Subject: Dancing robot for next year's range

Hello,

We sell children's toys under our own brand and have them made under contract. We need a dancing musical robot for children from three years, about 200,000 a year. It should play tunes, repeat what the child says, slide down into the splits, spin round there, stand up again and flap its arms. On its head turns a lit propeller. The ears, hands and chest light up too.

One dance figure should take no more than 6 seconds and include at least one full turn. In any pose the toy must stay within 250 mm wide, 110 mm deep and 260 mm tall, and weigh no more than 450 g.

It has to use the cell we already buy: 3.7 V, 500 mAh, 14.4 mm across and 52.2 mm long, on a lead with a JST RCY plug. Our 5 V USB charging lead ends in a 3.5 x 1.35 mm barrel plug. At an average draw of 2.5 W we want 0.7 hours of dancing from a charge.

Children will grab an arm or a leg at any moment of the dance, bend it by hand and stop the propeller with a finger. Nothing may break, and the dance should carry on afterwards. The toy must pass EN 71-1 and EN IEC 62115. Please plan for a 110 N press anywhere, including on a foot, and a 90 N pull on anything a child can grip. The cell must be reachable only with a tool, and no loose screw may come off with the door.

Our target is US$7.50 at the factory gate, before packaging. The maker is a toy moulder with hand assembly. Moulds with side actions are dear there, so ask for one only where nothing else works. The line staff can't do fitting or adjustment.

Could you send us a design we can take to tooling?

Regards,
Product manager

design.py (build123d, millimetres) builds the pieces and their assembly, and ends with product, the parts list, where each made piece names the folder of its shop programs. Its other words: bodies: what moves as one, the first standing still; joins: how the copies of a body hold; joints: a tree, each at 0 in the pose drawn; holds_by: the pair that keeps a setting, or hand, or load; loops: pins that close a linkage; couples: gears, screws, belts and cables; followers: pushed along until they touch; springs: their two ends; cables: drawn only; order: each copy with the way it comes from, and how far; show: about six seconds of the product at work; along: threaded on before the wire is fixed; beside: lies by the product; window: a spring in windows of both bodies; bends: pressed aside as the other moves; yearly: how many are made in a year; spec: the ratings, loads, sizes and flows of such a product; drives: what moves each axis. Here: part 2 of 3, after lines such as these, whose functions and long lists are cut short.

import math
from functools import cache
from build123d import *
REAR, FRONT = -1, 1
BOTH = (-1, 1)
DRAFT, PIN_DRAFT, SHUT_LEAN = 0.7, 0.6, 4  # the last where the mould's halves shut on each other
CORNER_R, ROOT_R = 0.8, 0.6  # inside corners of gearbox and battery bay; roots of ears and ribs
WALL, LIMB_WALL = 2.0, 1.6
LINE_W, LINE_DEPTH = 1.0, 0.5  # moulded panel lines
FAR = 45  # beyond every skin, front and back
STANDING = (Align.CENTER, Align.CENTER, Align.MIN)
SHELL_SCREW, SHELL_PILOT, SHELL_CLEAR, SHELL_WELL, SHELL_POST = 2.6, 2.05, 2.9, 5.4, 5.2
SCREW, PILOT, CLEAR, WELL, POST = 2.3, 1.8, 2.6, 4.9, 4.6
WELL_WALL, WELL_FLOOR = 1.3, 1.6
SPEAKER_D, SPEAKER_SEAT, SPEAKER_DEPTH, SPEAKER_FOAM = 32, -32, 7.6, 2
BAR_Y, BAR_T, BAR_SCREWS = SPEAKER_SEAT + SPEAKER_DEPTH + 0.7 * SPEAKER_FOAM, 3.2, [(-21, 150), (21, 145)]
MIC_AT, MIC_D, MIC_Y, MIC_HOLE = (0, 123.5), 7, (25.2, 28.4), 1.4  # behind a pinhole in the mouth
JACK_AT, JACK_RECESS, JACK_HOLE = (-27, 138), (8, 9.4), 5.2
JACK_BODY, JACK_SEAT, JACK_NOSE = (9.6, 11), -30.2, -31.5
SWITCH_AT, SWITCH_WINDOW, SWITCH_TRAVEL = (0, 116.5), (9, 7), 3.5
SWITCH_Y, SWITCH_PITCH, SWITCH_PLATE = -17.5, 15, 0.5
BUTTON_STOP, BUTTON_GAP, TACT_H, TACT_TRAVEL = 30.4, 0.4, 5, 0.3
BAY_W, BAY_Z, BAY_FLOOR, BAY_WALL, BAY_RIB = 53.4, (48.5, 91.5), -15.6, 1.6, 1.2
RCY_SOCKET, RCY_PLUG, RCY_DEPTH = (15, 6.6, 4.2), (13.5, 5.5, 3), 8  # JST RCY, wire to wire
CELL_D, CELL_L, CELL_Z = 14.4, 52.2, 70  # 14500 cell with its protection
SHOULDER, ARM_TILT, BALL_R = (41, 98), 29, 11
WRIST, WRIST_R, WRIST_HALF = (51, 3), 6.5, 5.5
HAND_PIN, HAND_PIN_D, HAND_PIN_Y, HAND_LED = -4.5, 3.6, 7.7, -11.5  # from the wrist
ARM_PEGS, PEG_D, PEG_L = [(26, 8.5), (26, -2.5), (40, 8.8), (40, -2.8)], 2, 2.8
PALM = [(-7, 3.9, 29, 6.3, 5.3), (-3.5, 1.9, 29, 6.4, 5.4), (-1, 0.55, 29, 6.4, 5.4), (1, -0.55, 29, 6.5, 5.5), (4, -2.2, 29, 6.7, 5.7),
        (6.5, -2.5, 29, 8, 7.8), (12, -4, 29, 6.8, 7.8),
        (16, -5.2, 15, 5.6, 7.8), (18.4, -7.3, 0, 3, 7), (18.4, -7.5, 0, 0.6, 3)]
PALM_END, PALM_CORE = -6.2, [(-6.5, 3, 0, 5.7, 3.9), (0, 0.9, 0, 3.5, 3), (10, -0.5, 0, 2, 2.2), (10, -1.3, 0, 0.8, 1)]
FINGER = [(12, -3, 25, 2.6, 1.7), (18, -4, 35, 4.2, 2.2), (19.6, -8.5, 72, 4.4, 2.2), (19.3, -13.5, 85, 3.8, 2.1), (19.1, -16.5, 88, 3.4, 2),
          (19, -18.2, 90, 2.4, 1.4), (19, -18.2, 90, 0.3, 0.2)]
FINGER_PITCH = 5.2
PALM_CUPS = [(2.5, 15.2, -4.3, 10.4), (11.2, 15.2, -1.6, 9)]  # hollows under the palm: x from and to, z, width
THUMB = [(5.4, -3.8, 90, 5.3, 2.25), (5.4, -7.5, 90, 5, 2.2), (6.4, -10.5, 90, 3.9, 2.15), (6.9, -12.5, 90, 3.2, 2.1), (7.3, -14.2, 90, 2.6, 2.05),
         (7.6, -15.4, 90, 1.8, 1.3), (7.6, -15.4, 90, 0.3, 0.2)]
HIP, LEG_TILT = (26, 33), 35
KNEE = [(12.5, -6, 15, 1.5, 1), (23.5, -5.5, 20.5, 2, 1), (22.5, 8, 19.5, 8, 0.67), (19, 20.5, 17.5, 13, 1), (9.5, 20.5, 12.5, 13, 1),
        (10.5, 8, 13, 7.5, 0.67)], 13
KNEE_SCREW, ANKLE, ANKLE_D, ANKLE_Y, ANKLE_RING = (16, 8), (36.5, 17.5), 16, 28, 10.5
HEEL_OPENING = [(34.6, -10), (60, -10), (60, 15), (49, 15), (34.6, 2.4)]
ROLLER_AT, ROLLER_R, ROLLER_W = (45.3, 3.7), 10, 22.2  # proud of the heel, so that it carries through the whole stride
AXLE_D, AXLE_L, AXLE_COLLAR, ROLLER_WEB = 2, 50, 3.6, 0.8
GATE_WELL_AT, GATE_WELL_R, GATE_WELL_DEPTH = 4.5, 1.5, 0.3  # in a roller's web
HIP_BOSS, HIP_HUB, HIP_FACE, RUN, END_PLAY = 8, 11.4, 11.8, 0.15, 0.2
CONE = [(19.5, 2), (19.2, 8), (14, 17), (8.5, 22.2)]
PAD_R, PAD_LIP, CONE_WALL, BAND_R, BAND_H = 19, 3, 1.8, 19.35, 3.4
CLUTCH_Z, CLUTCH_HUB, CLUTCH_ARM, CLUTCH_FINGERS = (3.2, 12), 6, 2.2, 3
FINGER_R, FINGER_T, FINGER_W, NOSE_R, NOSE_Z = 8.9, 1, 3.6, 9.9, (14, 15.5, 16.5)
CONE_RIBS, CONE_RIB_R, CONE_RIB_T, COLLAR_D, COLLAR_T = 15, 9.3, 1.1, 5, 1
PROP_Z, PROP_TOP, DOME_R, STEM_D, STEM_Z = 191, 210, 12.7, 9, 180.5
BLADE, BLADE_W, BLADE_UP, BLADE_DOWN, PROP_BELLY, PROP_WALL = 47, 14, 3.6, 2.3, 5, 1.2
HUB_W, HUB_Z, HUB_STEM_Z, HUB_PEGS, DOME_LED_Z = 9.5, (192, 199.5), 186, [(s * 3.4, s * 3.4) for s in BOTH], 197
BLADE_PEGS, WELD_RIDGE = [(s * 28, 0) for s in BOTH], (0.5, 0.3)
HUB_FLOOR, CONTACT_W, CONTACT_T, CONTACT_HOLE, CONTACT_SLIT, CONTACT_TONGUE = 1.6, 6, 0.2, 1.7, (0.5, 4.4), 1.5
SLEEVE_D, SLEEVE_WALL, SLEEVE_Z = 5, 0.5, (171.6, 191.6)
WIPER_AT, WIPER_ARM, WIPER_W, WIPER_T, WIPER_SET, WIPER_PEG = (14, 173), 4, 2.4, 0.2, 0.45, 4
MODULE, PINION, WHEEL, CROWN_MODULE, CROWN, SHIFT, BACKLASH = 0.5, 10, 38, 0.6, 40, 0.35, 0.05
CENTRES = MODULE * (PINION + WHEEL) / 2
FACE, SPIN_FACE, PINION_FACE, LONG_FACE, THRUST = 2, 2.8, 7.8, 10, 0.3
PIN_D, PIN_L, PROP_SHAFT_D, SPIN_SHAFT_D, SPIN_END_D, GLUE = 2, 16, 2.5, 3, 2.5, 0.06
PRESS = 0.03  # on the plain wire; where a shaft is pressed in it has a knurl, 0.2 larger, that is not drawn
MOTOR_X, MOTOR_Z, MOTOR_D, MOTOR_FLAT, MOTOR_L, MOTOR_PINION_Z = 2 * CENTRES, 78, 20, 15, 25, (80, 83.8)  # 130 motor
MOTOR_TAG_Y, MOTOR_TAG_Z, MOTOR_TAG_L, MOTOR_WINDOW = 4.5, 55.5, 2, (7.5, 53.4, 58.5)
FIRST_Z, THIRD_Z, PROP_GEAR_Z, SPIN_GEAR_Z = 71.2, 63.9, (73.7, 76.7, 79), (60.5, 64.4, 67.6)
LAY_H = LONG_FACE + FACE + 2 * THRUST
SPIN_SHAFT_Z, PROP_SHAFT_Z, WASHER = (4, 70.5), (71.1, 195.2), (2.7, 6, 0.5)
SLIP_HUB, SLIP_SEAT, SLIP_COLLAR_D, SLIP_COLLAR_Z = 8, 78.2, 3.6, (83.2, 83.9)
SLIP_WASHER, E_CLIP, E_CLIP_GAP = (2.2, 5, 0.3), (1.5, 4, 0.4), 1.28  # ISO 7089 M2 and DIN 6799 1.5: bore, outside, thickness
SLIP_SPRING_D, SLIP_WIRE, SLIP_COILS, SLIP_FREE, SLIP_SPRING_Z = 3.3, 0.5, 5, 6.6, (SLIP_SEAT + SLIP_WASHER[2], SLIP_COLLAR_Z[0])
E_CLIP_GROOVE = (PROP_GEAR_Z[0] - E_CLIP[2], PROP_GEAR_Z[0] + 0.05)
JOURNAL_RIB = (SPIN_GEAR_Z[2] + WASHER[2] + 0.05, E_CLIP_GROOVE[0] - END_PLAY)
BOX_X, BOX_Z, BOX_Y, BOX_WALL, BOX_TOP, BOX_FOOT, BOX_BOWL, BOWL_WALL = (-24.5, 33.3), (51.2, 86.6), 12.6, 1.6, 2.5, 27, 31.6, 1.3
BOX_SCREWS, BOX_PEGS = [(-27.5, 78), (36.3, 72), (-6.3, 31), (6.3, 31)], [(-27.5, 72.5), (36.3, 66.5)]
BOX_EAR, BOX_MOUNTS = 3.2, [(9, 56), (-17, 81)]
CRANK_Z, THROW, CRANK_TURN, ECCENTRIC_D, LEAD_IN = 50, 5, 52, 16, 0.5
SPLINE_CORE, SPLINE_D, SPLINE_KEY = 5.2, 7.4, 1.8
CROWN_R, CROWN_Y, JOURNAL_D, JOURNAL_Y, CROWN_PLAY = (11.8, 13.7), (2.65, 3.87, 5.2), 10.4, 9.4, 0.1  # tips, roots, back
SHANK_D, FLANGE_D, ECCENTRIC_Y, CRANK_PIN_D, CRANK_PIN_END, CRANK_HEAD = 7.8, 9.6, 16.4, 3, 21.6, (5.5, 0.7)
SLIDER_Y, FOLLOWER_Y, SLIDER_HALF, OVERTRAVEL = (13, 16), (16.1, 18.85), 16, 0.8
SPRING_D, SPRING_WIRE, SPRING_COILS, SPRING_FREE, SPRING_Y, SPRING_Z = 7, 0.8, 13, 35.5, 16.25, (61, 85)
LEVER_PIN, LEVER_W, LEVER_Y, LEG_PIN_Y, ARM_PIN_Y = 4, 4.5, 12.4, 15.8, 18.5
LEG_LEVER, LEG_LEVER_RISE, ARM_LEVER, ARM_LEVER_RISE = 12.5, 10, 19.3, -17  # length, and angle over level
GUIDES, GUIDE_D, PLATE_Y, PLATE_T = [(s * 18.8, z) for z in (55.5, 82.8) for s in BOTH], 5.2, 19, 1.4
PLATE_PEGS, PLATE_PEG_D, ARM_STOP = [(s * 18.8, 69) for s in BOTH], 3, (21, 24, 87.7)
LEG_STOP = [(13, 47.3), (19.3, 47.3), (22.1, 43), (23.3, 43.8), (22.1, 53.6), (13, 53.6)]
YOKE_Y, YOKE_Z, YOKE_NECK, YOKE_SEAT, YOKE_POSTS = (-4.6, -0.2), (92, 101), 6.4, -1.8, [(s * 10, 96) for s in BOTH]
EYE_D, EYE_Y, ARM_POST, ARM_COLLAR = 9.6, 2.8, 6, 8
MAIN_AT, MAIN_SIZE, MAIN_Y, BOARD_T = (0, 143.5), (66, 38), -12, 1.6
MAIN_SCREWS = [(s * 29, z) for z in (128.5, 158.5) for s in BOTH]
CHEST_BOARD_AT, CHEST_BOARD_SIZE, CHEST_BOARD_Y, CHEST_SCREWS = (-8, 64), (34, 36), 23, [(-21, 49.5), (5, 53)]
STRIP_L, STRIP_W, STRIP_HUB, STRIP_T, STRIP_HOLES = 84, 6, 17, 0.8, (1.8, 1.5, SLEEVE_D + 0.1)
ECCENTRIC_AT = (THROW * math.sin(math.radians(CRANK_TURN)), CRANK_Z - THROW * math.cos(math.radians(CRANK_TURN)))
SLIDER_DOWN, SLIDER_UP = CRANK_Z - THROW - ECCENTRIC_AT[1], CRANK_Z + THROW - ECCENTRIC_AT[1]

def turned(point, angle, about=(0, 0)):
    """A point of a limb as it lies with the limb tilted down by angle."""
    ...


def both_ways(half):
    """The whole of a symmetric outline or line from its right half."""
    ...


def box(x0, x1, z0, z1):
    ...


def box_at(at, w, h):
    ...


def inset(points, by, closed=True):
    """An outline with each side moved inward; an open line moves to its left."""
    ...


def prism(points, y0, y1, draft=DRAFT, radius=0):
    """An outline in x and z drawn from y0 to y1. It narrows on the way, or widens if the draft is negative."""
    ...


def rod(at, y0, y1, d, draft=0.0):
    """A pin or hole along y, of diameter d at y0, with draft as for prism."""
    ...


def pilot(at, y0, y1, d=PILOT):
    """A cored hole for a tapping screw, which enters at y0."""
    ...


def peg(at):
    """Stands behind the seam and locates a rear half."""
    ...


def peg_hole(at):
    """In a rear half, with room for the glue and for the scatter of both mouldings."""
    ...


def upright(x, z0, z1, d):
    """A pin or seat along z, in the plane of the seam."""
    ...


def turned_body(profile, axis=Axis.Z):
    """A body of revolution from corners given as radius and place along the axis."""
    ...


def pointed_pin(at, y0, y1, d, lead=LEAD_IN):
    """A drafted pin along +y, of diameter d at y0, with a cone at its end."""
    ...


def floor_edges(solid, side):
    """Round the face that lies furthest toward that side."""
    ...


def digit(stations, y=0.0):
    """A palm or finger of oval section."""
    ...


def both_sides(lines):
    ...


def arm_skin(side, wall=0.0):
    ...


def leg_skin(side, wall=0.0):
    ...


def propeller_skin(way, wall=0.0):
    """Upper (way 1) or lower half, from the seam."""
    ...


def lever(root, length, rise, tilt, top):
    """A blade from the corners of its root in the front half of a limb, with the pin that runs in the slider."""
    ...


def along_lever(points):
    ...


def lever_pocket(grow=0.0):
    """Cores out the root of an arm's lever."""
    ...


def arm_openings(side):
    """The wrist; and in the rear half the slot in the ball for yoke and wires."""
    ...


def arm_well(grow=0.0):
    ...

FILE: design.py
@cache
def arm_half(side):
    """Of the right arm, along x from the middle of the ball."""
    pin, led, joint, collar = (WRIST[0] + HAND_PIN, WRIST[1]), WRIST[0] + HAND_LED, YOKE_Y[0] - END_PLAY, EYE_Y + END_PLAY
    with BuildPart() as room:
        add(arm_skin(side, LIMB_WALL))
        if side == REAR:
            add(rod((0, 0), joint, -FAR, WELL + 2 * WELL_WALL, -PIN_DRAFT), mode=Mode.SUBTRACT)
        else:
            add([rod((0, 0), collar, FAR, ARM_COLLAR, -PIN_DRAFT), prism(along_lever(box(-BALL_R, 0, -0.7, 0.7)), collar, BALL_R, -DRAFT)],
                mode=Mode.SUBTRACT)
        add([rod(at, 0, side * FAR, PEG_D + 2.2, -PIN_DRAFT) for at in ARM_PEGS], mode=Mode.SUBTRACT)
        add([rod(pin, side * (WRIST_HALF + 0.2), side * FAR, HAND_PIN_D + 2.4), prism(box(led - 1.2, led + 2.2, -15, 15), 0, side * 12, -DRAFT)],
            mode=Mode.SUBTRACT)
    with BuildPart() as half:
        add(arm_skin(side))
        add(room.part, mode=Mode.SUBTRACT)
        add(arm_openings(side), mode=Mode.SUBTRACT)
        # Cradle for the LED, socket for the hand's pin
        add(turned_body([(0, -2), (1.9, -2), (1.9, -0.05), (3, -0.05), (3, 1.05), (2.55, 1.05), (2.55, 3), (0, 3)],
                        Axis((led, 0, WRIST[1]), (1, 0, 0))), mode=Mode.SUBTRACT)
        add(rod(pin, 0, side * (HAND_PIN_Y + 0.3), HAND_PIN_D + 0.15), mode=Mode.SUBTRACT)
        if side == REAR:
            add([arm_well(), rod((0, 0), 0, joint - 3, CLEAR), *map(peg_hole, ARM_PEGS)], mode=Mode.SUBTRACT)
        else:
            # Post for the yoke's eye; pegs; lever, its broad root cored out
            add([rod((0, 0), collar, joint, ARM_POST, PIN_DRAFT), *map(peg, ARM_PEGS)])
            add(lever([(-17.5, -LEVER_W / 2), (-7.4, -6), (1.6 - BALL_R, LEVER_W / 2)], ARM_LEVER, ARM_LEVER_RISE, ARM_TILT, ARM_PIN_Y))
            add([pilot((0, 0), joint - 1, BALL_R - 2.5), lever_pocket()], mode=Mode.SUBTRACT)
    return half.part


def mirrored_piece(piece):
    with BuildPart() as other:
        add(mirror(piece, Plane.YZ, mode=Mode.PRIVATE))
    return other.part


def make_right_arm_rear():
    return arm_half(REAR)


def make_right_arm_front():
    return arm_half(FRONT)


def make_left_arm_rear():
    return mirrored_piece(arm_half(REAR))


def make_left_arm_front():
    return mirrored_piece(arm_half(FRONT))


def make_hand():
    """From the wrist, as it hangs; the same for both arms."""
    with BuildPart() as hand:
        add(digit(PALM))
        add([digit(FINGER, k * FINGER_PITCH) for k in (-1, 0, 1)])
        for x0, x1, z, width in PALM_CUPS:
            with BuildSketch(Plane.XY.offset(z)):
                with Locations(((x0 + x1) / 2, 0)):
                    RectangleRounded(x1 - x0, width, 1.8)
            extrude(amount=-12 - z, taper=-DRAFT, mode=Mode.SUBTRACT)
        add([digit(THUMB), rod(turned((HAND_PIN, 0), ARM_TILT), -HAND_PIN_Y, HAND_PIN_Y, HAND_PIN_D)])
        add([digit(PALM_CORE), prism(box(-FAR, PALM_END, -10, 10), -10, 10, 0)], mode=Mode.SUBTRACT)
    return hand.part


def heel_opening(side):
    return prism(HEEL_OPENING, side * (ROLLER_W + 0.4), -side, -3)


def leg_wells(side, grow=0.0):
    """The hip's bore, and in the rear half the two screw wells."""
    bore = rod((0, 0), -side * (1 + grow), side * FAR, (HIP_BOSS if side == REAR else SHELL_POST) + 2 * RUN + 2 * grow, -PIN_DRAFT)
    return [bore] + [rod(at, grow - WELL_FLOOR - 0.6, -FAR, d + 2 * grow, -PIN_DRAFT)
                     for at, d in ((KNEE_SCREW, WELL), (ANKLE, WELL + 0.6)) if side == REAR]


@cache
def leg_half(side):
    """Of the right leg, along x from the hip."""
    screws = [(KNEE_SCREW, WELL, KNEE[1]), (ANKLE, WELL + 0.6, ANKLE_Y)]
    with BuildPart() as room:
        add(leg_skin(side, LIMB_WALL))
        add([rod(at, 0, side * FAR, well + 2 * WELL_WALL if side == REAR else POST, -PIN_DRAFT) for at, well, _ in screws], mode=Mode.SUBTRACT)
        add([rod(ROLLER_AT, side * (ROLLER_W + 0.4), side * FAR, POST, -DRAFT), rod((0, 0), 0, side * FAR, HIP_HUB, -DRAFT)], mode=Mode.SUBTRACT)
    with BuildPart() as half:
        add([leg_skin(side), rod((0, 0), side * (HIP_FACE - END_PLAY), side * 3, HIP_HUB - 0.2, -DRAFT)])
        add(room.part, mode=Mode.SUBTRACT)
        add(heel_opening(side), mode=Mode.SUBTRACT)
        if side == FRONT:
            # Lever; spigots on the screw posts; relief over the rear shell's boss
            add([*lever([(-3.5, s * LEVER_W / 2) for s in BOTH], LEG_LEVER, LEG_LEVER_RISE, LEG_TILT, LEG_PIN_Y),
                 *(rod(at, 0, -0.6, POST - 0.2) for at, *_ in screws)])
            add([pilot(at, -1, min(depth - LIMB_WALL - 0.4, 17)) for at, _, depth in screws] + [rod((0, 0), -1, END_PLAY, HIP_BOSS + 2 * RUN)],
                mode=Mode.SUBTRACT)
        else:
            add([rod(at, 1, -4, CLEAR) for at, *_ in screws] + [rod(at, 1, -0.6, POST - 0.1) for at, *_ in screws], mode=Mode.SUBTRACT)
        add(leg_wells(side) + [rod(ROLLER_AT, side * (AXLE_L / 2 + 0.2), side * ROLLER_W, AXLE_D + RUN, -PIN_DRAFT)], mode=Mode.SUBTRACT)
        add(rod(ANKLE, side * (ANKLE_Y - LINE_DEPTH), side * FAR, ANKLE_RING + LINE_W).cut(rod(ANKLE, 0, side * FAR, ANKLE_RING - LINE_W)),
            mode=Mode.SUBTRACT)
    return half.part


def make_right_leg_rear():
    return leg_half(REAR)


def make_right_leg_front():
    return leg_half(FRONT)


def make_left_leg_rear():
    return mirrored_piece(leg_half(REAR))


def make_left_leg_front():
    return mirrored_piece(leg_half(FRONT))


def make_roller():
    """A cup, open toward the boot's side wall. Its web bears on the axle's collar, and has a well for the gate's vestige."""
    bore, top = AXLE_D / 2 + 0.06, ROLLER_W - 0.3
    with BuildPart() as roller:
        with BuildSketch(Plane.XZ) as wall:
            Polygon((bore + 0.11, ROLLER_WEB), (ROLLER_R - 0.22, ROLLER_WEB), (ROLLER_R, top), (ROLLER_R - 1.2, top),
                    (ROLLER_R - 1.5, ROLLER_WEB + 1.5), (2.6, ROLLER_WEB + 1.5), (2.38, ROLLER_W + 0.2), (bore + 0.11, ROLLER_W + 0.2),
                    (bore, ROLLER_W / 2), align=None)
            fillet([v for v in wall.vertices() if v.Y < ROLLER_WEB + 1.6 and v.X > 2.1], 0.4)
        revolve(axis=Axis.Z)
        with Locations((GATE_WELL_AT, 0, ROLLER_WEB + GATE_WELL_DEPTH / 2)):
            Cone(GATE_WELL_R, GATE_WELL_R - GATE_WELL_DEPTH, GATE_WELL_DEPTH, mode=Mode.SUBTRACT)
    return roller.part


def yoke_recesses(grow=0.0):
    """From the front: the eyes' bores, wells for the screws' heads, and room for the propeller's shaft."""
    eyes = [rod((s * SHOULDER[0], SHOULDER[1]), EYE_Y + END_PLAY, YOKE_Y[0], ARM_POST + RUN + 2 * grow, PIN_DRAFT) for s in BOTH]
    return [*eyes, *(rod(at, YOKE_SEAT - grow, 1, WELL + 2 * grow, -PIN_DRAFT) for at in YOKE_POSTS),
            prism(box(-2.5 - grow, 2.5 + grow, YOKE_Z[0] - 1, YOKE_Z[1] + 1), YOKE_SEAT - grow, 1, -3)]


def make_yoke():
    """Carries both shoulders in its long eyes, and takes the twist of their levers."""
    (x, z), (y0, y1), (z0, z1) = SHOULDER, YOKE_Y, YOKE_Z
    with BuildPart() as yoke:
        add(prism(both_ways([(x - BALL_R - 7, z0), (x - BALL_R - 1, z1 - YOKE_NECK), (x, z1 - YOKE_NECK), (x, z1)]), y1, y0))
        add([rod((s * x, z), y1, y, EYE_D, DRAFT) for s in BOTH for y in (y0, EYE_Y)])
        add(yoke_recesses() + [rod(at, y0, y1, CLEAR) for at in YOKE_POSTS], mode=Mode.SUBTRACT)
        add([rod(at, y0, y0 + 0.8, POST + 0.15) for at in YOKE_POSTS], mode=Mode.SUBTRACT)
    return yoke.part


def level_outline(points, z):
    """A closed outline at height z, from its corners on one side of the x axis."""
    return Wire.make_polygon([(x, y, z) for x, y in points] + [(x, -y, z) for x, y in points[::-1]])


def make_cone():
    """It runs loose on its shaft, under the collar; ribs inside take the noses of the clutch."""
    top, hub, bore, recess = CONE[-1][1], CLUTCH_Z[1] + END_PLAY, SPIN_SHAFT_D / 2 + 0.05, COLLAR_D / 2 + RUN
    inner = [(r - CONE_WALL * k, min(z, top - CONE_WALL)) for (r, z), k in zip(CONE, (1, 1, 1.2, 0.5))]
    flank = Edge.make_bezier(*CONE)
    flank = flank.trim(BAND_H / flank.length, 1)
    r, half = CONE_RIB_R, CONE_RIB_T / 2
    rib = Solid.make_loft([level_outline([(r, half), (r + 4.7, half)], NOSE_Z[0] - 0.2),
                           level_outline([(r - 0.06, half + 0.06), (r + 0.3, half + 0.06)], top - 2.2)], ruled=True)
    with BuildPart() as cone:
        with BuildSketch(Plane.XZ):
            with BuildLine():
                Polyline(inner[0], CONE[0], (BAND_R, (flank @ 0).Y), flank @ 0)
                add(flank)
                Polyline(CONE[-1], (recess, top), (recess, top - COLLAR_T), (bore + 0.4, top - COLLAR_T), (bore + 0.09, top - COLLAR_T - 0.4),
                         (bore, hub), (3.7, hub), (3.85, top - CONE_WALL), inner[-1])
                Bezier(*inner[::-1])
            make_face()
        revolve(axis=Axis.Z)
        add([rib.rotate(Axis.Z, 360 * (k + 0.5) / CONE_RIBS) for k in range(CONE_RIBS)])
    return cone.part


def finger_foot():
    """Inner and outer face of a clutch finger at its foot, and its half width there: its edges lean as the steel under its nose does."""
    return FINGER_R - FINGER_T - 0.3, FINGER_R - 0.15, FINGER_W / 2 + (NOSE_Z[0] - CLUTCH_Z[0]) * math.tan(math.radians(SHUT_LEAN))


def make_pedestal_clutch():
    """Three spring fingers turn the cone; their noses click over its ribs when it is held."""
    (z0, z1), (low, full, top), (inner, outer, wide) = CLUTCH_Z, NOSE_Z, finger_foot()
    blade = [(FINGER_R - FINGER_T, FINGER_W / 2), (FINGER_R, FINGER_W / 2)]
    finger = Solid.make_loft([level_outline([(inner, wide), (outer, wide)], z0), level_outline(blade, low)], ruled=True)
    nose = Solid.make_loft([level_outline([*blade, (r, 0.3)], z) for r, z in ((NOSE_R, low), (NOSE_R, full), (FINGER_R + 0.1, top))], ruled=True)
    arm = Solid.make_loft([level_outline([(0, FINGER_W / 2 + more), (inner + 0.5, FINGER_W / 2 + more)], z)
                           for z, more in ((z0, 0.2), (z0 + CLUTCH_ARM, 0.15))], ruled=True)
    with BuildPart() as clutch:
        add(turned_body([(0, z0), (CLUTCH_HUB / 2 + 0.1, z0), (CLUTCH_HUB / 2, z1), (0, z1)]))
        add([part.rotate(Axis.Z, 360 * k / CLUTCH_FINGERS) for k in range(CLUTCH_FINGERS) for part in (arm, finger, nose)])
        add(upright(0, z0, z1, SPIN_END_D - PRESS), mode=Mode.SUBTRACT)
    return clutch.part


def make_pad():
    """Grips the floor; its soft ring is squeezed into the cone."""
    t, r = CONE[0][1], CONE[0][0] - CONE_WALL
    with BuildPart() as pad:
        with BuildSketch(Plane.XZ):
            Polygon((0, 0), (PAD_R - 0.6, 0), (PAD_R + 0.15, 0.7), (PAD_R + 0.2, t), (r + 0.3, t), (r - 0.05, t + PAD_LIP), (r - 1.8, t + PAD_LIP),
                    (r - 1.9, t), (0, t), align=None)
        revolve(axis=Axis.Z)
    return pad.part


def make_propeller_upper():
    with BuildPart() as upper:
        add(propeller_skin(1))
        add(propeller_skin(1, PROP_WALL), mode=Mode.SUBTRACT)
        with Locations(*BLADE_PEGS):
            Cylinder(1.9, BLADE_UP - 0.6, align=STANDING)
            Cylinder(0.83, BLADE_UP - PROP_WALL, align=STANDING, mode=Mode.SUBTRACT)
    return upper.part


def weld_ridge():
    """The energy director along the middle of the lower half's rim."""
    (width, height), sheet = WELD_RIDGE, Face.make_rect(4 * BLADE, 4 * BLADE)
    ring = lambda off, z: Pos(0, 0, z) * sheet.intersect(propeller_skin(-1, PROP_WALL / 2 + off))[0].faces()[0].outer_wire()
    outer, inner = (Solid.make_loft([ring(s * width / 2, 0), ring(s * 0.05, height)], ruled=True) for s in BOTH)
    return outer.cut(inner)


def make_propeller_lower():
    with BuildPart() as room:
        add(propeller_skin(-1, PROP_WALL))
        with Locations(*[(x, y, -PROP_BELLY) for x, y in BLADE_PEGS]):
            Cylinder(1.6, PROP_BELLY - STRIP_T, align=STANDING, mode=Mode.SUBTRACT)
    with BuildPart() as lower:
        add(propeller_skin(-1))
        add(room.part, mode=Mode.SUBTRACT)
        with BuildSketch(Plane.XZ):
            Polygon((0, -STRIP_T), (3.7, -STRIP_T), (3.8, 0.5 - PROP_BELLY), (STEM_D / 2, 0.5 - PROP_BELLY), (STEM_D / 2 - 0.06, STEM_Z - PROP_Z),
                    (0, STEM_Z - PROP_Z), align=None)
        revolve(axis=Axis.Z)
        seat, foot = (SLEEVE_D + GLUE) / 2, STEM_Z - PROP_Z
        add(turned_body([(0, foot), (seat, foot), (seat + 0.11, 0), (0, 0)]), mode=Mode.SUBTRACT)
        # Pegs that locate the strip board and the upper half
        with Locations(*[(x, y, -STRIP_T) for x, y in BLADE_PEGS]):
            Cylinder(0.8, STRIP_T + 2, align=STANDING)
        add(weld_ridge())
    return lower.part


def make_propeller_hub():
    """Insulates the sleeve from the shaft, keys the strip board and holds the dome's LED."""
    z0, z1 = HUB_Z
    with BuildPart() as hub:
        with BuildSketch(Plane.XY.offset(z0)):
            RectangleRounded(HUB_W, HUB_W, 1.2)
        extrude(amount=z1 - z0, taper=DRAFT)
        with BuildSketch(Plane.XY.offset(z1)):
            RectangleRounded(HUB_W - 2.6, HUB_W - 2.6, 0.5)
        extrude(amount=z0 + HUB_FLOOR - z1, taper=DRAFT, mode=Mode.SUBTRACT)
        with BuildSketch(Plane.XY.offset(z0)):
            Circle(SLEEVE_D / 2 - SLEEVE_WALL - GLUE / 4)
        extrude(amount=HUB_STEM_Z - z0, taper=PIN_DRAFT)
        with Locations(*[(x, y, z0) for x, y in HUB_PEGS]):
            Cylinder(0.65, z0 - PROP_Z + STRIP_T - 0.1, align=(Align.CENTER, Align.CENTER, Align.MAX))
        add(upright(0, HUB_STEM_Z, z1, PIN_D - PRESS), mode=Mode.SUBTRACT)
        with BuildSketch(Plane.XZ):
            with Locations((0, DOME_LED_Z + 3)):
                SlotCenterToCenter(6, 3 - 0.06, rotation=90)
        extrude(amount=HUB_W, mode=Mode.SUBTRACT)
    return hub.part


def contact_slits():
    return [(s * (CONTACT_TONGUE + CONTACT_SLIT[0]) / 2, 0) for s in BOTH]


def make_shaft_contact():
    """A push-on tag: its wire is soldered on first, and its two tongues then bite the end of the propeller's shaft."""
    # The tongues are drawn flat, as stamped; the shaft turns them up
    with BuildPart() as contact:
        with BuildSketch():
            RectangleRounded(CONTACT_W, CONTACT_W, 0.8)
            Circle(CONTACT_HOLE / 2, mode=Mode.SUBTRACT)
            with Locations(*contact_slits()):
                RectangleRounded(*CONTACT_SLIT, 0.2, mode=Mode.SUBTRACT)
        extrude(amount=CONTACT_T)
    return contact.part


def make_sleeve():
    with BuildPart() as sleeve:
        with BuildSketch():
            Circle(SLEEVE_D / 2)
            Circle(SLEEVE_D / 2 - SLEEVE_WALL, mode=Mode.SUBTRACT)
        extrude(amount=SLEEVE_Z[1] - SLEEVE_Z[0])
    return sleeve.part


def wiper_outline():
    top, tip = WIPER_ARM + WIPER_W / 2, -WIPER_AT[0] - 3
    return [(3.5, top), (tip, top), (tip, top - WIPER_W), (-3, top - WIPER_W), (-3, -WIPER_PEG - 1.6), (3.5, -WIPER_PEG - 1.6)]


def make_wiper():
    with BuildPart() as wiper:
        with BuildSketch() as blank:
            Polygon(*wiper_outline(), align=None)
            fillet(blank.vertices(), 0.5)
            Circle(CLEAR / 2, mode=Mode.SUBTRACT)
            with Locations((0, -WIPER_PEG)):
                Circle(0.7, mode=Mode.SUBTRACT)
        extrude(amount=WIPER_T)
    return wiper.part


def make_speaker_bar():
    """Holds the speaker, and backs the charging socket."""
    (ax, az), (bx, bz), (jx, jz) = *BAR_SCREWS, JACK_AT
    with BuildPart() as bar:
        add(prism([(bx + 3.5, bz - 3.5), (bx + 3.5, bz + 3.5), (ax - 3.5, az + 4), (jx - 2.5, jz + 3), (jx - 2.5, jz - 2.5), (jx + 4, jz - 2.5),
                   (ax + 6, bz - 3.5)], BAR_Y, BAR_Y + BAR_T, 0, 1.5))
        add([rod(at, BAR_Y, BAR_Y + BAR_T, CLEAR) for at in BAR_SCREWS], mode=Mode.SUBTRACT)
    return bar.part


def half_tooth(count, shift, r, module):
    """Half the angle of an involute tooth at radius r."""
    involute, pressure = lambda a: math.tan(a) - a, math.radians(20)
    pitch = module * count / 2
    thick = module * (math.pi / 2 + 2 * shift * math.tan(pressure)) - BACKLASH
    return thick / 2 / pitch + involute(pressure) - involute(math.acos(min(1, pitch * math.cos(pressure) / r)))


def toothed(count, z, module=MODULE):
    """The outline of a gear at height z. Pinions are shifted outward and have a tooth on x; wheels inward, with a gap there."""
    shift, pitch = (SHIFT if count < 17 else -SHIFT), module * count / 2
    root, tip = pitch + module * (shift - 1.25), pitch + module * min(shift + 1, 1.2)
    start = max(root, pitch * math.cos(math.radians(20)))
    radii = (start, (start + tip) / 2, tip)
    spot = lambda r, a: Vector(r * math.cos(a), r * math.sin(a), z)
    edges, step = [], 2 * math.pi / count
    for k in range(count):
        middle, foot = step * (k + 0.5 * (shift < 0)), half_tooth(count, shift, start, module)
        up, down = ([spot(r, middle + s * half_tooth(count, shift, r, module)) for r in radii] for s in BOTH)
        before, after, following = (spot(root, a) for a in (middle - foot, middle + foot, middle + step - foot))
        edges += [Edge.make_three_point_arc(*up), Edge.make_line(up[2], down[2]), Edge.make_three_point_arc(*down[::-1]),
                  Edge.make_line(after, following)]
        edges += [Edge.make_line(before, up[0]), Edge.make_line(down[0], after)] if start > root + 0.05 else []
    return Face(Wire(edges))


def make_motor_pinion():
    with BuildPart() as pinion:
        extrude(toothed(PINION, 0), MOTOR_PINION_Z[1] - MOTOR_PINION_Z[0], (0, 0, 1))
        add(upright(0, 0, LONG_FACE, PIN_D - 2 * PRESS), mode=Mode.SUBTRACT)
    return pinion.part


def compound_gear(module, pinion_face, top, hub_d, bore, face=FACE):
    """A wheel over its pinion, with a thrust face at each end; a long pinion ends in a collar."""
    with BuildPart() as gear:
        add(upright(0, 0, THRUST, module * (PINION - 2.4)))
        extrude(toothed(PINION, THRUST, module), pinion_face, (0, 0, 1))
        if pinion_face > PINION_FACE:
            r, z0, z1 = module * (PINION + 3) / 2, THRUST + PINION_FACE, THRUST + pinion_face
            add(turned_body([(0, z0), (r, z0), (r + 0.15, z1), (0, z1)]))
        extrude(toothed(WHEEL, THRUST + pinion_face), face, (0, 0, 1))
        add(upright(0, THRUST + pinion_face + face, top, hub_d))
        add(bore, mode=Mode.SUBTRACT)
    return gear.part


def make_lay_gear():
    """It runs on a bore that the mould's two pins form, each with its draft."""
    r = PIN_D / 2 + 0.03
    return compound_gear(MODULE, LONG_FACE, LAY_H, 5, turned_body([(0, 0), (r + 0.05, 0), (r, LAY_H / 2), (r + 0.05, LAY_H), (0, LAY_H)]))


def make_propeller_gear():
    """It is loose on its shaft; a well in its hub takes the washer and the spring of the friction clutch."""
    (z0, z1, z2), r, well = PROP_GEAR_Z, PIN_D / 2 + 0.03, SLIP_WASHER[1] / 2 + RUN
    bore = turned_body([(0, 0), (r + 0.05, 0), (r, SLIP_SEAT - z0), (well, SLIP_SEAT - z0), (well + 0.05, z2 - z0), (0, z2 - z0)])
    return compound_gear(MODULE, z1 - z0 - THRUST, z2 - z0, SLIP_HUB, bore)


def make_spin_gear():
    z0, z1, z2 = SPIN_GEAR_Z
    return compound_gear(CROWN_MODULE, z1 - z0 - THRUST, z2 - z0, 7, upright(0, 0, z2 - z0, SPIN_END_D - PRESS), SPIN_FACE)


def spline(z, play=0.0):
    """A core with four square keys."""
    with BuildSketch(Plane.XY.offset(z), mode=Mode.PRIVATE) as section:
        Circle((SPLINE_CORE + play) / 2)
        for turn in (0, 90):
            Rectangle(SPLINE_D + play, SPLINE_KEY + play, rotation=turn)
    return section.sketch.faces()[0]

def make_crown_gear():
    """About z, at its distances from the pedestal shaft. At each radius a tooth is the rack that rolls on the pinion there. Its hub is the crank's journal."""
    tip, root, back = CROWN_Y
    sections = []
    for radius in CROWN_R:
        rolling = radius * PINION / CROWN
        slope = math.tan(math.acos(CROWN_MODULE * PINION / 2 * math.cos(math.radians(20)) / rolling))
        half = lambda z: rolling * (math.pi / PINION - half_tooth(PINION, SHIFT, rolling, CROWN_MODULE)) - BACKLASH + (z - rolling) * slope
        sections.append(Wire.make_polygon([(radius, s * half(z), z) for s, z in ((-1, tip), (1, tip), (1, root), (-1, root))]))
    tooth, r = Solid.make_loft(sections, ruled=True), JOURNAL_D / 2
    with BuildPart() as crown:
        add([upright(0, root, back, 2 * CROWN_R[1] + 0.2), upright(0, tip, root, 7),
             turned_body([(0, back), (r, back), (r - 0.03, JOURNAL_Y - 0.4), (r - 0.4, JOURNAL_Y), (0, JOURNAL_Y)])])
        add([tooth.rotate(Axis.Z, 180 + CRANK_TURN + 360 * k / CROWN) for k in range(CROWN)])
        extrude(spline(back, 0.1), JOURNAL_Y, (0, 0, 1), mode=Mode.SUBTRACT)
        add(upright(0, 0, back, CRANK_PIN_D + 0.12), mode=Mode.SUBTRACT)
    return crown.part


def flange_relief():
    """Where the crank's flange stands out beyond the eccentric, it passes behind the follower."""
    return upright(0, FOLLOWER_Y[0] - 0.6, PLATE_Y, FLANGE_D + 3).cut(upright(THROW, 0, FAR, ECCENTRIC_D))


def make_crank():
    """About z: the spline for the crown gear, a shank with its thrust flange, and the eccentric on x."""
    nose, flange, face, top = CROWN_Y[2] + END_PLAY, BOX_Y + RUN, ECCENTRIC_Y, PLATE_Y - RUN
    key, rim, seat = SPLINE_D / 2, ECCENTRIC_D / 2, (CRANK_PIN_D - PRESS) / 2
    with BuildPart() as crank:
        extrude(spline(JOURNAL_Y), JOURNAL_Y - nose, (0, 0, -1))
        add(turned_body([(0, nose), (key - 0.7, nose), (key + 0.2, nose + 0.9), (key + 0.2, top), (0, top)]), mode=Mode.INTERSECT)
        add(turned_body([(0, JOURNAL_Y), (SHANK_D / 2, JOURNAL_Y), (SHANK_D / 2 + 0.04, flange), (FLANGE_D / 2, flange), (FLANGE_D / 2 + 0.04, face),
                         (0, face)]))
        add(turned_body([(0, face), (rim, face), (rim, top - LEAD_IN), (rim - LEAD_IN, top), (0, top)], Axis((THROW, 0, 0), (0, 0, 1))))
        add(upright(THROW, face + 1.2, top, ECCENTRIC_D - 4).cut(upright(0, face, top, CRANK_PIN_D + 3)), mode=Mode.SUBTRACT)
        add([turned_body([(0, 0), (seat, 0), (seat, flange), (seat + 0.09, top), (0, top)]), flange_relief()], mode=Mode.SUBTRACT)
    return crank.part


def shaft_profile(foot, *steps):
    """From its foot up, through steps given as diameter and upper end; both ends are pointed."""
    corners, z = [], foot
    for d, end in steps:
        corners, z = corners + [(d / 2, z), (d / 2, end)], end
    (low, _), *middle, (high, top) = corners
    return [(0, foot), (low - 0.25, foot), (low, foot + 0.4), *middle, (high, top - 0.4), (high - 0.25, top), (0, top)]


def pedestal_shaft_profile():
    """Clutch and spin gear are pressed on against its shoulders; the collar stands on the cone."""
    (foot, top), collar = SPIN_SHAFT_Z, CONE[-1][1]
    return shaft_profile(foot, (SPIN_END_D, CLUTCH_Z[1]), (SPIN_SHAFT_D, collar - COLLAR_T), (COLLAR_D, collar), (SPIN_SHAFT_D, SPIN_GEAR_Z[0]),
                         (SPIN_END_D, top))


def propeller_shaft_profile():
    """The hub is pressed on against its shoulder. The collar seats the clutch's spring, and keeps the shaft in the gearbox."""
    return shaft_profile(PROP_SHAFT_Z[0], (PIN_D, SLIP_COLLAR_Z[0]), (SLIP_COLLAR_D, SLIP_COLLAR_Z[1]), (PROP_SHAFT_D, HUB_STEM_Z),
                         (PIN_D, PROP_SHAFT_Z[1]))


def crank_pin_profile():
    """It is pressed in until its head clamps the crown gear on the crank."""
    (d, t), r, seat, end = CRANK_HEAD, CRANK_PIN_D / 2, CROWN_Y[0], CRANK_PIN_END
    return [(0, seat - t), (d / 2, seat - t), (d / 2, seat), (r, seat), (r, end - 0.5), (r - 0.35, end), (0, end)]


def roller_axle_profile():
    """Its collar keeps the two rollers apart."""
    collar = ROLLER_WEB - RUN
    return shaft_profile(-AXLE_L / 2, (AXLE_D, -collar), (AXLE_COLLAR, collar), (AXLE_D, AXLE_L / 2))


def round_piece(profile):
    with BuildPart() as piece:
        with BuildSketch(Plane.XZ):
            Polygon(*profile, align=None)
        revolve(axis=Axis.Z)
    return piece.part


def make_crank_pin():
    return round_piece(crank_pin_profile())


def make_roller_axle():
    return round_piece(roller_axle_profile())


def make_pedestal_shaft():
    return round_piece(pedestal_shaft_profile())


def make_propeller_shaft():
    with BuildPart() as shaft:
        add(round_piece(propeller_shaft_profile()))
        add(turned_body(box(E_CLIP[0] / 2, PIN_D, *E_CLIP_GROOVE)), mode=Mode.SUBTRACT)
    return shaft.part


def lay_pins():
    """x and lower end of the two lay gears' pins."""
    return [(x, z + (LAY_H - PIN_L) / 2) for x, z in ((CENTRES, FIRST_Z), (-CENTRES, THIRD_Z))]


def through_seat(x, inner, outer, d, side):
    """A seat that runs out through a wall. Its outer end leans, for the mould's halves shut there."""
    way, lean = math.copysign(1, outer - inner), math.radians(SHUT_LEAN)
    end = Plane((x, 0, outer), z_dir=(0, side * math.sin(lean), way * math.cos(lean)))
    return upright(x, *sorted((inner, outer + way)), d).split(end, Keep.BOTTOM)


def gearbox_seats(side):
    """Half-round seats along the seam, and the window for the motor's tags and capacitor."""
    between, (half, *window) = (SPIN_SHAFT_Z[1] + PROP_SHAFT_Z[0]) / 2, MOTOR_WINDOW
    seats = [upright(x, z - 0.1, z + PIN_L + 0.1, PIN_D + 0.04) for x, z in lay_pins()]
    seats += [upright(0, SPIN_GEAR_Z[2], between, SPIN_END_D + RUN), upright(0, between, PROP_GEAR_Z[0], PIN_D + RUN),
              upright(MOTOR_X, MOTOR_Z - 1, MOTOR_Z + 2, 6.2)]
    seats += [through_seat(*seat, side) for seat in ((0, SPIN_GEAR_Z[0], BOX_FOOT - 0.3, SPIN_SHAFT_D + RUN),
                                                     (0, PROP_GEAR_Z[2], BOX_Z[1] + 0.3, PROP_SHAFT_D + RUN),
                                                     (MOTOR_X, MOTOR_Z - MOTOR_L, BOX_Z[0] - 1, 10.1), (MOTOR_X, MOTOR_Z, ARM_STOP[2] + 0.3, 3.2))]
    return seats + [prism(box(BOX_X[1] - 2.5, BOX_X[1] + 1, *window), side * half, -side, -3)]


def gearbox_pocket(side, grow=0.0):
    """Cores out, from outside, the thick rib in which both shafts end."""
    return prism(inset(box(-7, 7, *JOURNAL_RIB), BOX_WALL + 0.1 - grow), side * (3.2 - grow), side * FAR, -PIN_DRAFT, 0.5)


def leg_stop_pockets(grow=0.0):
    return [prism(inset(outline, -grow), -1, LEVER_Y - BOX_WALL + grow, PIN_DRAFT, 0.5) for outline in both_sides([box(16.8, 20.8, 48.9, BOX_Z[0])])]


def gearbox_inside(wall=BOX_WALL):
    return box(BOX_X[0] + wall, BOX_X[1] - wall, BOX_Z[0] + wall, BOX_Z[1] - wall * BOX_TOP / BOX_WALL)


def gearbox_plan():
    """The room between the walls and the ribs that carry lay pins and motor. Its corners are round, but for those that the motor's can fills."""
    (left, foot), _, (right, top), _ = gearbox_inside()
    can, bowl = MOTOR_X - MOTOR_FLAT / 2 - 0.25, BOX_BOWL / 2 - BOWL_WALL
    ribs = [box(left, -9, THIRD_Z - 2.7, THIRD_Z - 0.2), box(left, -10.3, THIRD_Z + LAY_H + 0.2, THIRD_Z + LAY_H + 2.7),
            box(9, can, FIRST_Z - 2.7, FIRST_Z - 0.2), box(bowl, can, CRANK_Z, FIRST_Z - 1), box(can, right, MOTOR_Z + RUN, MOTOR_Z + 1.6)]
    cradle = [(can, foot), (right, foot), (right, MOTOR_Z + RUN)]
    walls = [(left, foot), (left, top), (right, top), (bowl, FIRST_Z - 2.7)]
    walls += [(x, z) for rib in ribs for x, z in rib if x in (left, right)]
    among = lambda v, places: any(math.dist((v.X, v.Y), at) < 0.01 for at in places)
    with BuildSketch(Plane.XZ, mode=Mode.PRIVATE) as plan:
        for outline in (gearbox_inside(), box(0, bowl, CRANK_Z, foot)):
            Polygon(*outline, align=None)
        with Locations((0, CRANK_Z)):
            Circle(bowl)
        for rib in ribs:
            Polygon(*rib, align=None, mode=Mode.SUBTRACT)
        fillet([v for v in plan.vertices() if v.Y > CRANK_Z + 1 and not among(v, walls + cradle)], ROOT_R / 2)
        fillet([v for v in plan.vertices() if among(v, walls) and not among(v, cradle)], CORNER_R + 0.2)
    return plan.sketch


def gearbox_half(side):
    fork, thrust = (SPIN_GEAR_Z[0] - 3.3, SPIN_GEAR_Z[0] - 0.3), CROWN_Y[2] + CROWN_PLAY
    ears = [box(*sorted((x + math.copysign(3.4, x), x / 2)), pz - 2.9, z + 3.4) for (x, z), (_, pz) in zip(BOX_SCREWS, BOX_PEGS)]
    with BuildPart() as room:
        extrude(gearbox_plan(), BOX_Y - BOX_WALL, (0, side, 0))
        draft([f for f in room.faces() if abs(f.normal_at().Y) < 0.5], Plane((0, 0, 0), z_dir=(0, side, 0)), PIN_DRAFT)
        add(prism(box(-7, 7, *JOURNAL_RIB), 0, side * BOX_Y, -PIN_DRAFT, ROOT_R), mode=Mode.SUBTRACT)
        if side == REAR:
            add(prism(box(-4, 4, *fork), 0, -BOX_Y, -PIN_DRAFT), mode=Mode.SUBTRACT)
        else:
            # A sleeve for the crown gear's hub, and a pad behind its rim that keeps it in mesh
            add([rod((0, CRANK_Z), thrust, BOX_Y, JOURNAL_D + 3.4, -PIN_DRAFT),
                 prism(box(-2.5, 2.5, *(CRANK_Z + r for r in CROWN_R)), thrust, BOX_Y, -PIN_DRAFT, ROOT_R / 2)], mode=Mode.SUBTRACT)
        fillet(floor_edges(room.part, side), CORNER_R)
        if side == REAR:
            add([rod(at, -7, -BOX_Y, POST, -PIN_DRAFT) for at in BOX_MOUNTS], mode=Mode.SUBTRACT)
    with BuildPart() as half:
        add([prism(box(*BOX_X, *BOX_Z), 0, side * BOX_Y, PIN_DRAFT, CORNER_R + BOX_WALL + 0.2), rod((0, CRANK_Z), 0, side * BOX_Y, BOX_BOWL, DRAFT)])
        fillet([e for e in half.edges() if abs(e.center().Z - BOX_Z[0]) < 0.5 and abs(abs(e.center().X) - BOX_BOWL / 2) < 0.5], CORNER_R)
        fillet(floor_edges(half.part, side), CORNER_R + BOX_WALL)
        add([prism(ear, 0, side * BOX_EAR, radius=2) for ear in ears] + [prism(box(-9.4, 9.4, BOX_FOOT, CRANK_Z), 0, side * BOX_EAR, radius=2.5)])
        fillet([e for e in half.edges(Select.NEW) if abs(e.center().Y) > 1], ROOT_R)
        if side == REAR:
            add([rod(at, BAY_FLOOR + BAY_WALL, 1 - BOX_Y, POST) for at in BOX_MOUNTS])
        else:
            add([rod(at, 0, 6, POST, PIN_DRAFT) for at in BOX_SCREWS] + [rod(at, BOX_Y - 1, PLATE_Y, GUIDE_D + 0.04, PIN_DRAFT) for at in GUIDES]
                + [peg(at) for at in BOX_PEGS] + [pointed_pin(at, BOX_Y - 1, PLATE_Y + PLATE_T + LEAD_IN, PLATE_PEG_D + 0.16) for at in PLATE_PEGS])
            # Pads and lugs stop the lever of an arm that is forced up, or of a leg that is forced in, before its pin is loaded
            add([prism(outline, 0, LEVER_Y) for outline in both_sides([box(*ARM_STOP[:2], BOX_Z[1] - 3, ARM_STOP[2]), LEG_STOP])])
            add(leg_stop_pockets(), mode=Mode.SUBTRACT)
        add(room.part, mode=Mode.SUBTRACT)
        add([*gearbox_seats(side), gearbox_pocket(side)], mode=Mode.SUBTRACT)
        if side == REAR:
            # The seat under the crown gear's pinion rises to a fork, which takes the teeth's side force
            add([prism(box(s * (SPIN_SHAFT_D + RUN) / 2, s * 4, *fork), 0, SPIN_SHAFT_D / 2) for s in BOTH])
            add([rod(at, -BOX_EAR - 0.1, 1, CLEAR, -PIN_DRAFT) for at in BOX_SCREWS]
                + [rod(at, -BOX_EAR - 0.1, 1, PEG_D + 0.12, -PIN_DRAFT) for at in BOX_PEGS] + [pilot(at, BAY_FLOOR, -6) for at in BOX_MOUNTS],
                mode=Mode.SUBTRACT)
        else:
            add([pilot(at, -1, 7) for at in BOX_SCREWS] + [pilot(at, PLATE_Y + 1, BOX_Y - BOX_WALL - 0.5) for at in GUIDES]
                + [rod((0, CRANK_Z), thrust, JOURNAL_Y + 0.3, JOURNAL_D + RUN, PIN_DRAFT), rod((0, CRANK_Z), JOURNAL_Y, PLATE_Y, SHANK_D + 0.5)],
                mode=Mode.SUBTRACT)
    return half.part


def make_gearbox_rear():
    return gearbox_half(REAR)


def make_gearbox_front():
    return gearbox_half(FRONT)


def pin_place(pivot, length, rise):
    return turned((-length, 0), rise, pivot)


def swing(length, rise, lift):
    """The angle by which a limb turns down as the slider lifts."""
    return math.degrees(math.asin(math.sin(math.radians(rise)) + lift / length)) - rise


def eccentric_window(play):
    with BuildSketch(mode=Mode.PRIVATE) as window:
        with Locations((0, ECCENTRIC_AT[1])):
            SlotOverall(2 * THROW + ECCENTRIC_D + 0.8, ECCENTRIC_D + play)
    return window.sketch


def spring_windows():
    """The spring's window, between two that save plastic."""
    length = SPRING_Z[1] - SPRING_Z[0]
    with BuildSketch(mode=Mode.PRIVATE) as windows:
        with Locations((0, sum(SPRING_Z) / 2)):
            RectangleRounded(SPRING_D + 0.3, length, 0.3)
            with GridLocations(SLIDER_HALF + SPRING_D / 2, 0, 2, 1):
                RectangleRounded(6, length - 3, 2.5)
    return windows.sketch


def make_follower():
    """The eccentric lifts it between the guide posts."""
    z0, z1 = ECCENTRIC_AT[1] - ECCENTRIC_D / 2 - 4.6, SPRING_Z[1] + 3.5
    with BuildPart() as follower:
        with BuildSketch(Plane.XZ.offset(-FOLLOWER_Y[0])):
            with Locations((0, (z0 + z1) / 2)):
                RectangleRounded(2 * SLIDER_HALF, z1 - z0, 3)
            add([eccentric_window(0.25), spring_windows()], mode=Mode.SUBTRACT)
        extrude(amount=FOLLOWER_Y[0] - FOLLOWER_Y[1])
        chamfer(follower.faces().sort_by(Axis.Y)[0].inner_wires().sort_by(Axis.Z)[0].edges(), 0.3)
    return follower.part


def make_slider():
    """Four slots for the limbs, and a window that clears the crank; its shoulders stop on the guide posts."""
    leg, arm = pin_place(HIP, LEG_LEVER, LEG_LEVER_RISE)[1], pin_place(SHOULDER, ARM_LEVER, ARM_LEVER_RISE)[1]
    down, up = SLIDER_DOWN - OVERTRAVEL, SLIDER_UP + OVERTRAVEL
    slots = []
    for pivot, length, rise, z in ((HIP, LEG_LEVER, LEG_LEVER_RISE, leg), (SHOULDER, ARM_LEVER, ARM_LEVER_RISE, arm)):
        far = max(pin_place(pivot, length, rise + swing(length, rise, lift))[0] for lift in (SLIDER_DOWN, SLIDER_UP))
        slots.append((pivot[0] - length - 0.3, far + 0.35, z))
    low, high, waist = GUIDES[0][1] - GUIDE_D / 2 - up, GUIDES[-1][1] + GUIDE_D / 2 - down, SPRING_Z[1] + 3.5
    with BuildPart() as slider:
        with BuildSketch(Plane.XZ.offset(-SLIDER_Y[0])) as plate:
            Polygon(*both_ways([(13, leg - 5.1), (22.8, leg - 3), (22.8, low), (SLIDER_HALF, low), (SLIDER_HALF, high), (28, high),
                                (28, arm + 3.3), (19.8, arm + 3.8), (15, arm + 3.8), (9, waist)]), align=None)
            fillet([v for v in plate.vertices() if abs(v.X) > 20], 2.8)
            add([eccentric_window(2.5), spring_windows()], mode=Mode.SUBTRACT)
            with Locations((0, CRANK_Z - (up + down) / 2)):
                SlotCenterToCenter(up - down, FLANGE_D + 0.8, rotation=90, mode=Mode.SUBTRACT)
            for x0, x1, z in slots:
                with Locations(*[(s * (x0 + x1) / 2, z) for s in BOTH]):
                    SlotCenterToCenter(x1 - x0, LEVER_PIN + 0.25, mode=Mode.SUBTRACT)
        extrude(amount=SLIDER_Y[0] - SLIDER_Y[1])
        mouths = [mouth for mouth in slider.faces().sort_by(Axis.Y)[0].inner_wires() if mouth.bounding_box().size.Z < LEVER_PIN + 1]
        chamfer([edge for mouth in mouths for edge in mouth.edges()], LEAD_IN)
    return slider.part


def coil_spring(outer, wire_d, seats):
    with BuildPart() as spring:
        with BuildSketch():
            Circle(outer / 2)
            Circle(outer / 2 - wire_d, mode=Mode.SUBTRACT)
        extrude(amount=seats[1] - seats[0])
    return spring.part


def make_slider_spring():
    return coil_spring(SPRING_D, SPRING_WIRE, SPRING_Z)


def make_propeller_spring():
    return coil_spring(SLIP_SPRING_D, SLIP_WIRE, SLIP_SPRING_Z)


def make_retaining_plate():
    """Keeps slider and follower on their posts and the spring in its windows, and carries the crank pin's end."""
    x, z0, z1 = GUIDES[-1][0] + 3.2, GUIDES[0][1] - 3.2, GUIDES[-1][1] + 3.2
    y0, y1, slot = PLATE_Y, PLATE_Y + PLATE_T, (SPRING_Z[0] + SLIDER_DOWN - OVERTRAVEL, SPRING_Z[1] + SLIDER_UP + OVERTRAVEL)
    with BuildPart() as plate:
        add(prism(both_ways([(6, CRANK_Z - 5), (x, z0), (x, z1), (9, z1), (5.5, slot[1] + 2.5)]), y0, y1, 0, 2))
        add(rod((0, CRANK_Z), y1, CRANK_PIN_END, CRANK_PIN_D + 3))
        add([prism(box(-0.35 * SPRING_D, 0.35 * SPRING_D, *slot), y0, y1, 0, 0.5),
             *(prism(box(s * 7, s * (x - 8), z0 + 8, z1 - 6), y0, y1, 0, 2.5) for s in BOTH)], mode=Mode.SUBTRACT)
        add([rod((0, CRANK_Z), y0, CRANK_PIN_END, CRANK_PIN_D + 0.1), *(rod(at, y0, y1, PLATE_PEG_D + 0.1) for at in PLATE_PEGS),
             *(rod(at, y0, y1, CLEAR) for at in GUIDES)], mode=Mode.SUBTRACT)
    return plate.part


def on_board(at, centre):
    """A place in the toy as it lies on a board that faces the front."""
    return centre[0] - at[0], at[1] - centre[1]


def board(size, centre, screws):
    with BuildPart() as bare:
        with BuildSketch():
            RectangleRounded(*size, 2)
            with Locations(*[on_board(at, centre) for at in screws]):
                Circle(CLEAR / 2, mode=Mode.SUBTRACT)
        extrude(amount=BOARD_T)
    return bare.part


def make_main_board():
    return board(MAIN_SIZE, MAIN_AT, MAIN_SCREWS)


def make_chest_board():
    return board(CHEST_BOARD_SIZE, CHEST_BOARD_AT, CHEST_SCREWS)


def strip_outline():
    half = [(4, STRIP_HUB / 2), (STRIP_HUB / 2, 4.5), (STRIP_HUB / 2 + 2, STRIP_W / 2), (STRIP_L / 2, STRIP_W / 2)]
    top = both_ways(half)
    return [(x, -y) for x, y in top] + top[::-1]


def make_propeller_board():
    with BuildPart() as strip:
        with BuildSketch():
            Polygon(*strip_outline(), align=None)
            Circle(STRIP_HOLES[2] / 2, mode=Mode.SUBTRACT)
            with Locations(*BLADE_PEGS):
                Circle(STRIP_HOLES[0] / 2, mode=Mode.SUBTRACT)
            with Locations(*HUB_PEGS):
                Circle(STRIP_HOLES[1] / 2, mode=Mode.SUBTRACT)
        extrude(amount=STRIP_T)
    return strip.part


# Bought parts


def make_screw(d, length, thread=0, neck=0):
    """A captive one has a neck between its head and its thread."""
    r, h = 0.95 * d, 0.83 * d
    shank = [(d / 2, thread - length), (neck / 2, thread - length), (neck / 2, 0)] if neck else [(d / 2, 0)]
    with BuildPart() as screw:
        add(round_piece([(0, -length), (0.1 * d, -length), (d / 2, 0.8 * d - length), *shank, (r, 0), (r, 0.48 * d), (0.63 * d, h), (0, h)]))
        with Locations((0, 0, h)):
            for turn in (0, 90):
                Box(d, 0.22 * d, 0.9 * d, rotation=(0, 0, turn), mode=Mode.SUBTRACT)
    return screw.part


def make_dowel(d, length):
    return round_piece([(0, 0), (0.4 * d, 0), (d / 2, 0.1 * d), (d / 2, length - 0.1 * d), (0.4 * d, length), (0, length)])


def make_washer(bore, d, t):
    return round_piece([(bore / 2, 0), (d / 2, 0), (d / 2, t), (bore / 2, t)])


def make_e_clip():
    """Open toward +x."""
    with BuildPart() as clip:
        add(make_washer(*E_CLIP))
        Box(E_CLIP[1], E_CLIP_GAP, E_CLIP[2], align=(Align.MIN, Align.CENTER, Align.MIN), mode=Mode.SUBTRACT)
    return clip.part


def make_led(d):
    top = 1.72 * d
    with BuildPart() as led:
        Cylinder(d / 2 + 0.4, 1, align=STANDING)
        Cylinder(d / 2, top, align=STANDING)
        fillet(led.edges().sort_by(Axis.Z)[-1], d / 2 - 0.15)
        with Locations(*[(s * 1.25, 0, -2) for s in BOTH]):
            Box(0.5, 0.5, 4)
    return led.part


def make_motor():
    """The can of a 130 motor: flats toward x, shaft along +z; its two tags stand out of one flat, with the capacitor between them."""
    with BuildPart() as can:
        with BuildSketch():
            Circle(MOTOR_D / 2)
            Rectangle(MOTOR_FLAT, MOTOR_D, mode=Mode.INTERSECT)
        extrude(amount=-MOTOR_L)
        add([upright(0, 0, 1.6, 6), upright(0, -MOTOR_L - 2, -MOTOR_L, 10)])
        with Locations((MOTOR_FLAT / 2, 0, MOTOR_TAG_Z - MOTOR_Z)):
            with Locations(*[(0, s * MOTOR_TAG_Y) for s in BOTH]):
                Box(2 * MOTOR_TAG_L, 0.3, 1.8)
            Cylinder(2, 2 * MOTOR_TAG_L, rotation=(0, 90, 0))
        add([upright(0, -MOTOR_L - 1, 2, PIN_D + 0.06), upright(0, -19.2, -2.8, 12.8)], mode=Mode.SUBTRACT)
    return can.part


def make_motor_rotor():
    return round_piece([(0, -MOTOR_L - 0.8), (1, -MOTOR_L - 0.8), (1, -19), (6.2, -19), (6.2, -3), (1, -3), (1, 9.5), (0, 9.5)])


def make_speaker():
    r = SPEAKER_D / 2
    return round_piece([(0, 2.2), (4, 2.6), (r - 2, 0.6), (r - 2, 0), (r, 0), (r, 2.2), (r - 1.5, 2.2), (9, 5), (7, 5), (7, SPEAKER_DEPTH),
                        (0, SPEAKER_DEPTH)])


def make_microphone():
    r, h = MIC_D / 2, MIC_Y[1] - MIC_Y[0]
    return round_piece([(0, 0.2), (r - 0.8, 0.2), (r - 0.8, 0), (r, 0), (r, h), (r - 1.3, h), (r - 1.3, h - 0.3), (0, h - 0.3)])


def make_jack():
    """Takes a 3.5 x 1.35 barrel plug."""
    with BuildPart() as jack:
        add([prism(box_at((0, 0), *JACK_BODY), JACK_SEAT, BAR_Y, 0), rod((0, 0), JACK_SEAT, JACK_NOSE, JACK_HOLE - 0.2)])
        add(rod((0, 0), JACK_NOSE, BAR_Y - 0.5, 3.8), mode=Mode.SUBTRACT)
        add([rod((0, 0), JACK_NOSE + 1, BAR_Y - 0.5, 1.3), *(prism(box_at((s * 2, -4.3), 1.5, 0.4), BAR_Y, BAR_Y + 3, 0) for s in BOTH)])
    return jack.part


def make_switch():
    front = SWITCH_Y + SWITCH_PLATE
    with BuildPart() as switch:
        add([prism(box_at((0, 0), SWITCH_PITCH + 4.5, 5.7), SWITCH_Y, front, 0, 1), prism(box_at((0, 0), 10.2, 5.7), front, front + 5, 0)])
        add([prism(box_at((3 * k, 0), 1, 0.4), front + 5, front + 8, 0) for k in (-1, 0, 1)])
        add([rod((s * SWITCH_PITCH / 2, 0), SWITCH_Y, front, CLEAR) for s in BOTH], mode=Mode.SUBTRACT)
        add([prism(box_at((0, 0), 4.2 + SWITCH_TRAVEL, 4.3), SWITCH_Y, front, 0),
             prism(box_at((0, 0), 5.6 + SWITCH_TRAVEL, 4.9), front, front + 2.1, 0)], mode=Mode.SUBTRACT)
    return switch.part


def make_switch_knob():
    front = SWITCH_Y + SWITCH_PLATE
    with BuildPart() as knob:
        add([prism(box_at((0, 0), 4.2, 4.2), front + 0.5, front - 10, 0), prism(box_at((0, 0), 5.4, 4.8), front + 0.05, front + 2.05, 0)])
        add([prism(box_at((k, 0), 0.4, 4.2), front - 9.7, front - 10, 0) for k in (-1, 0, 1)], mode=Mode.SUBTRACT)
    return knob.part


def make_tact_switch():
    with BuildPart() as tact:
        Box(6, 6, 3.5, align=STANDING)
        add([upright(0, 2, 3.5, 3.6), upright(0, 2 - TACT_TRAVEL, 2.85, 4.6)], mode=Mode.SUBTRACT)
    return tact.part


def make_tact_plunger():
    return round_piece([(0, 2), (2.25, 2), (2.25, 2.85), (1.75, 2.85), (1.75, TACT_H), (0, TACT_H)])


def make_cell():
    return round_piece([(0, 0), (CELL_D / 2 - 0.5, 0), (CELL_D / 2, 0.5), (CELL_D / 2, CELL_L - 0.5), (CELL_D / 2 - 0.5, CELL_L), (0, CELL_L)])


def make_cell_socket():
    """Along x, open toward -x."""
    with BuildPart() as socket:
        Box(*RCY_SOCKET)
        with Locations(((RCY_DEPTH - RCY_SOCKET[0]) / 2, 0)):
            Box(RCY_DEPTH, RCY_PLUG[1] - 0.02, RCY_PLUG[2] - 0.02, mode=Mode.SUBTRACT)
    return socket.part


def make_cell_plug():
    with BuildPart() as plug:
        with Locations((RCY_DEPTH - (RCY_SOCKET[0] + RCY_PLUG[0]) / 2, 0)):
            Box(*RCY_PLUG)
    return plug.part


def make_foam(length, thickness, width):
    """As thick as it is before it is squeezed."""
    with BuildPart() as pad:
        Box(length, thickness, width)
    return pad.part


def make_barrel_plug():
    """Right-angled, 3.5 x 1.35; it lies on its side."""
    with BuildPart() as plug:
        with BuildSketch() as grip:
            Polygon((-13, -2), (-13, 2), (-5, 3.5), (3.8, 3.8), (3.8, -7), (-3.8, -7), (-3.8, -3.5), align=None)
            fillet(grip.vertices(), 1.2)
        extrude(amount=7)
        fillet(plug.edges().filter_by(Plane.XY), 1)
        add(rod((0, 3.5), -7, -16, 3.5))
        add(rod((0, 3.5), -8, -16, 1.35), mode=Mode.SUBTRACT)
    return plug.part


def make_usb_plug():
    """Type A, 12 x 4.5."""
    with BuildPart() as plug:
        add([prism(box(-7.5, 7.5, 0, 7), 0, 18, 0, 2), prism(box_at((0, 3.5), 12, 4.5), 18, 30, 0, 0.5)])
        add(prism(box_at((0, 4.4), 11.2, 2), 21, 30, 0), mode=Mode.SUBTRACT)
    return plug.part
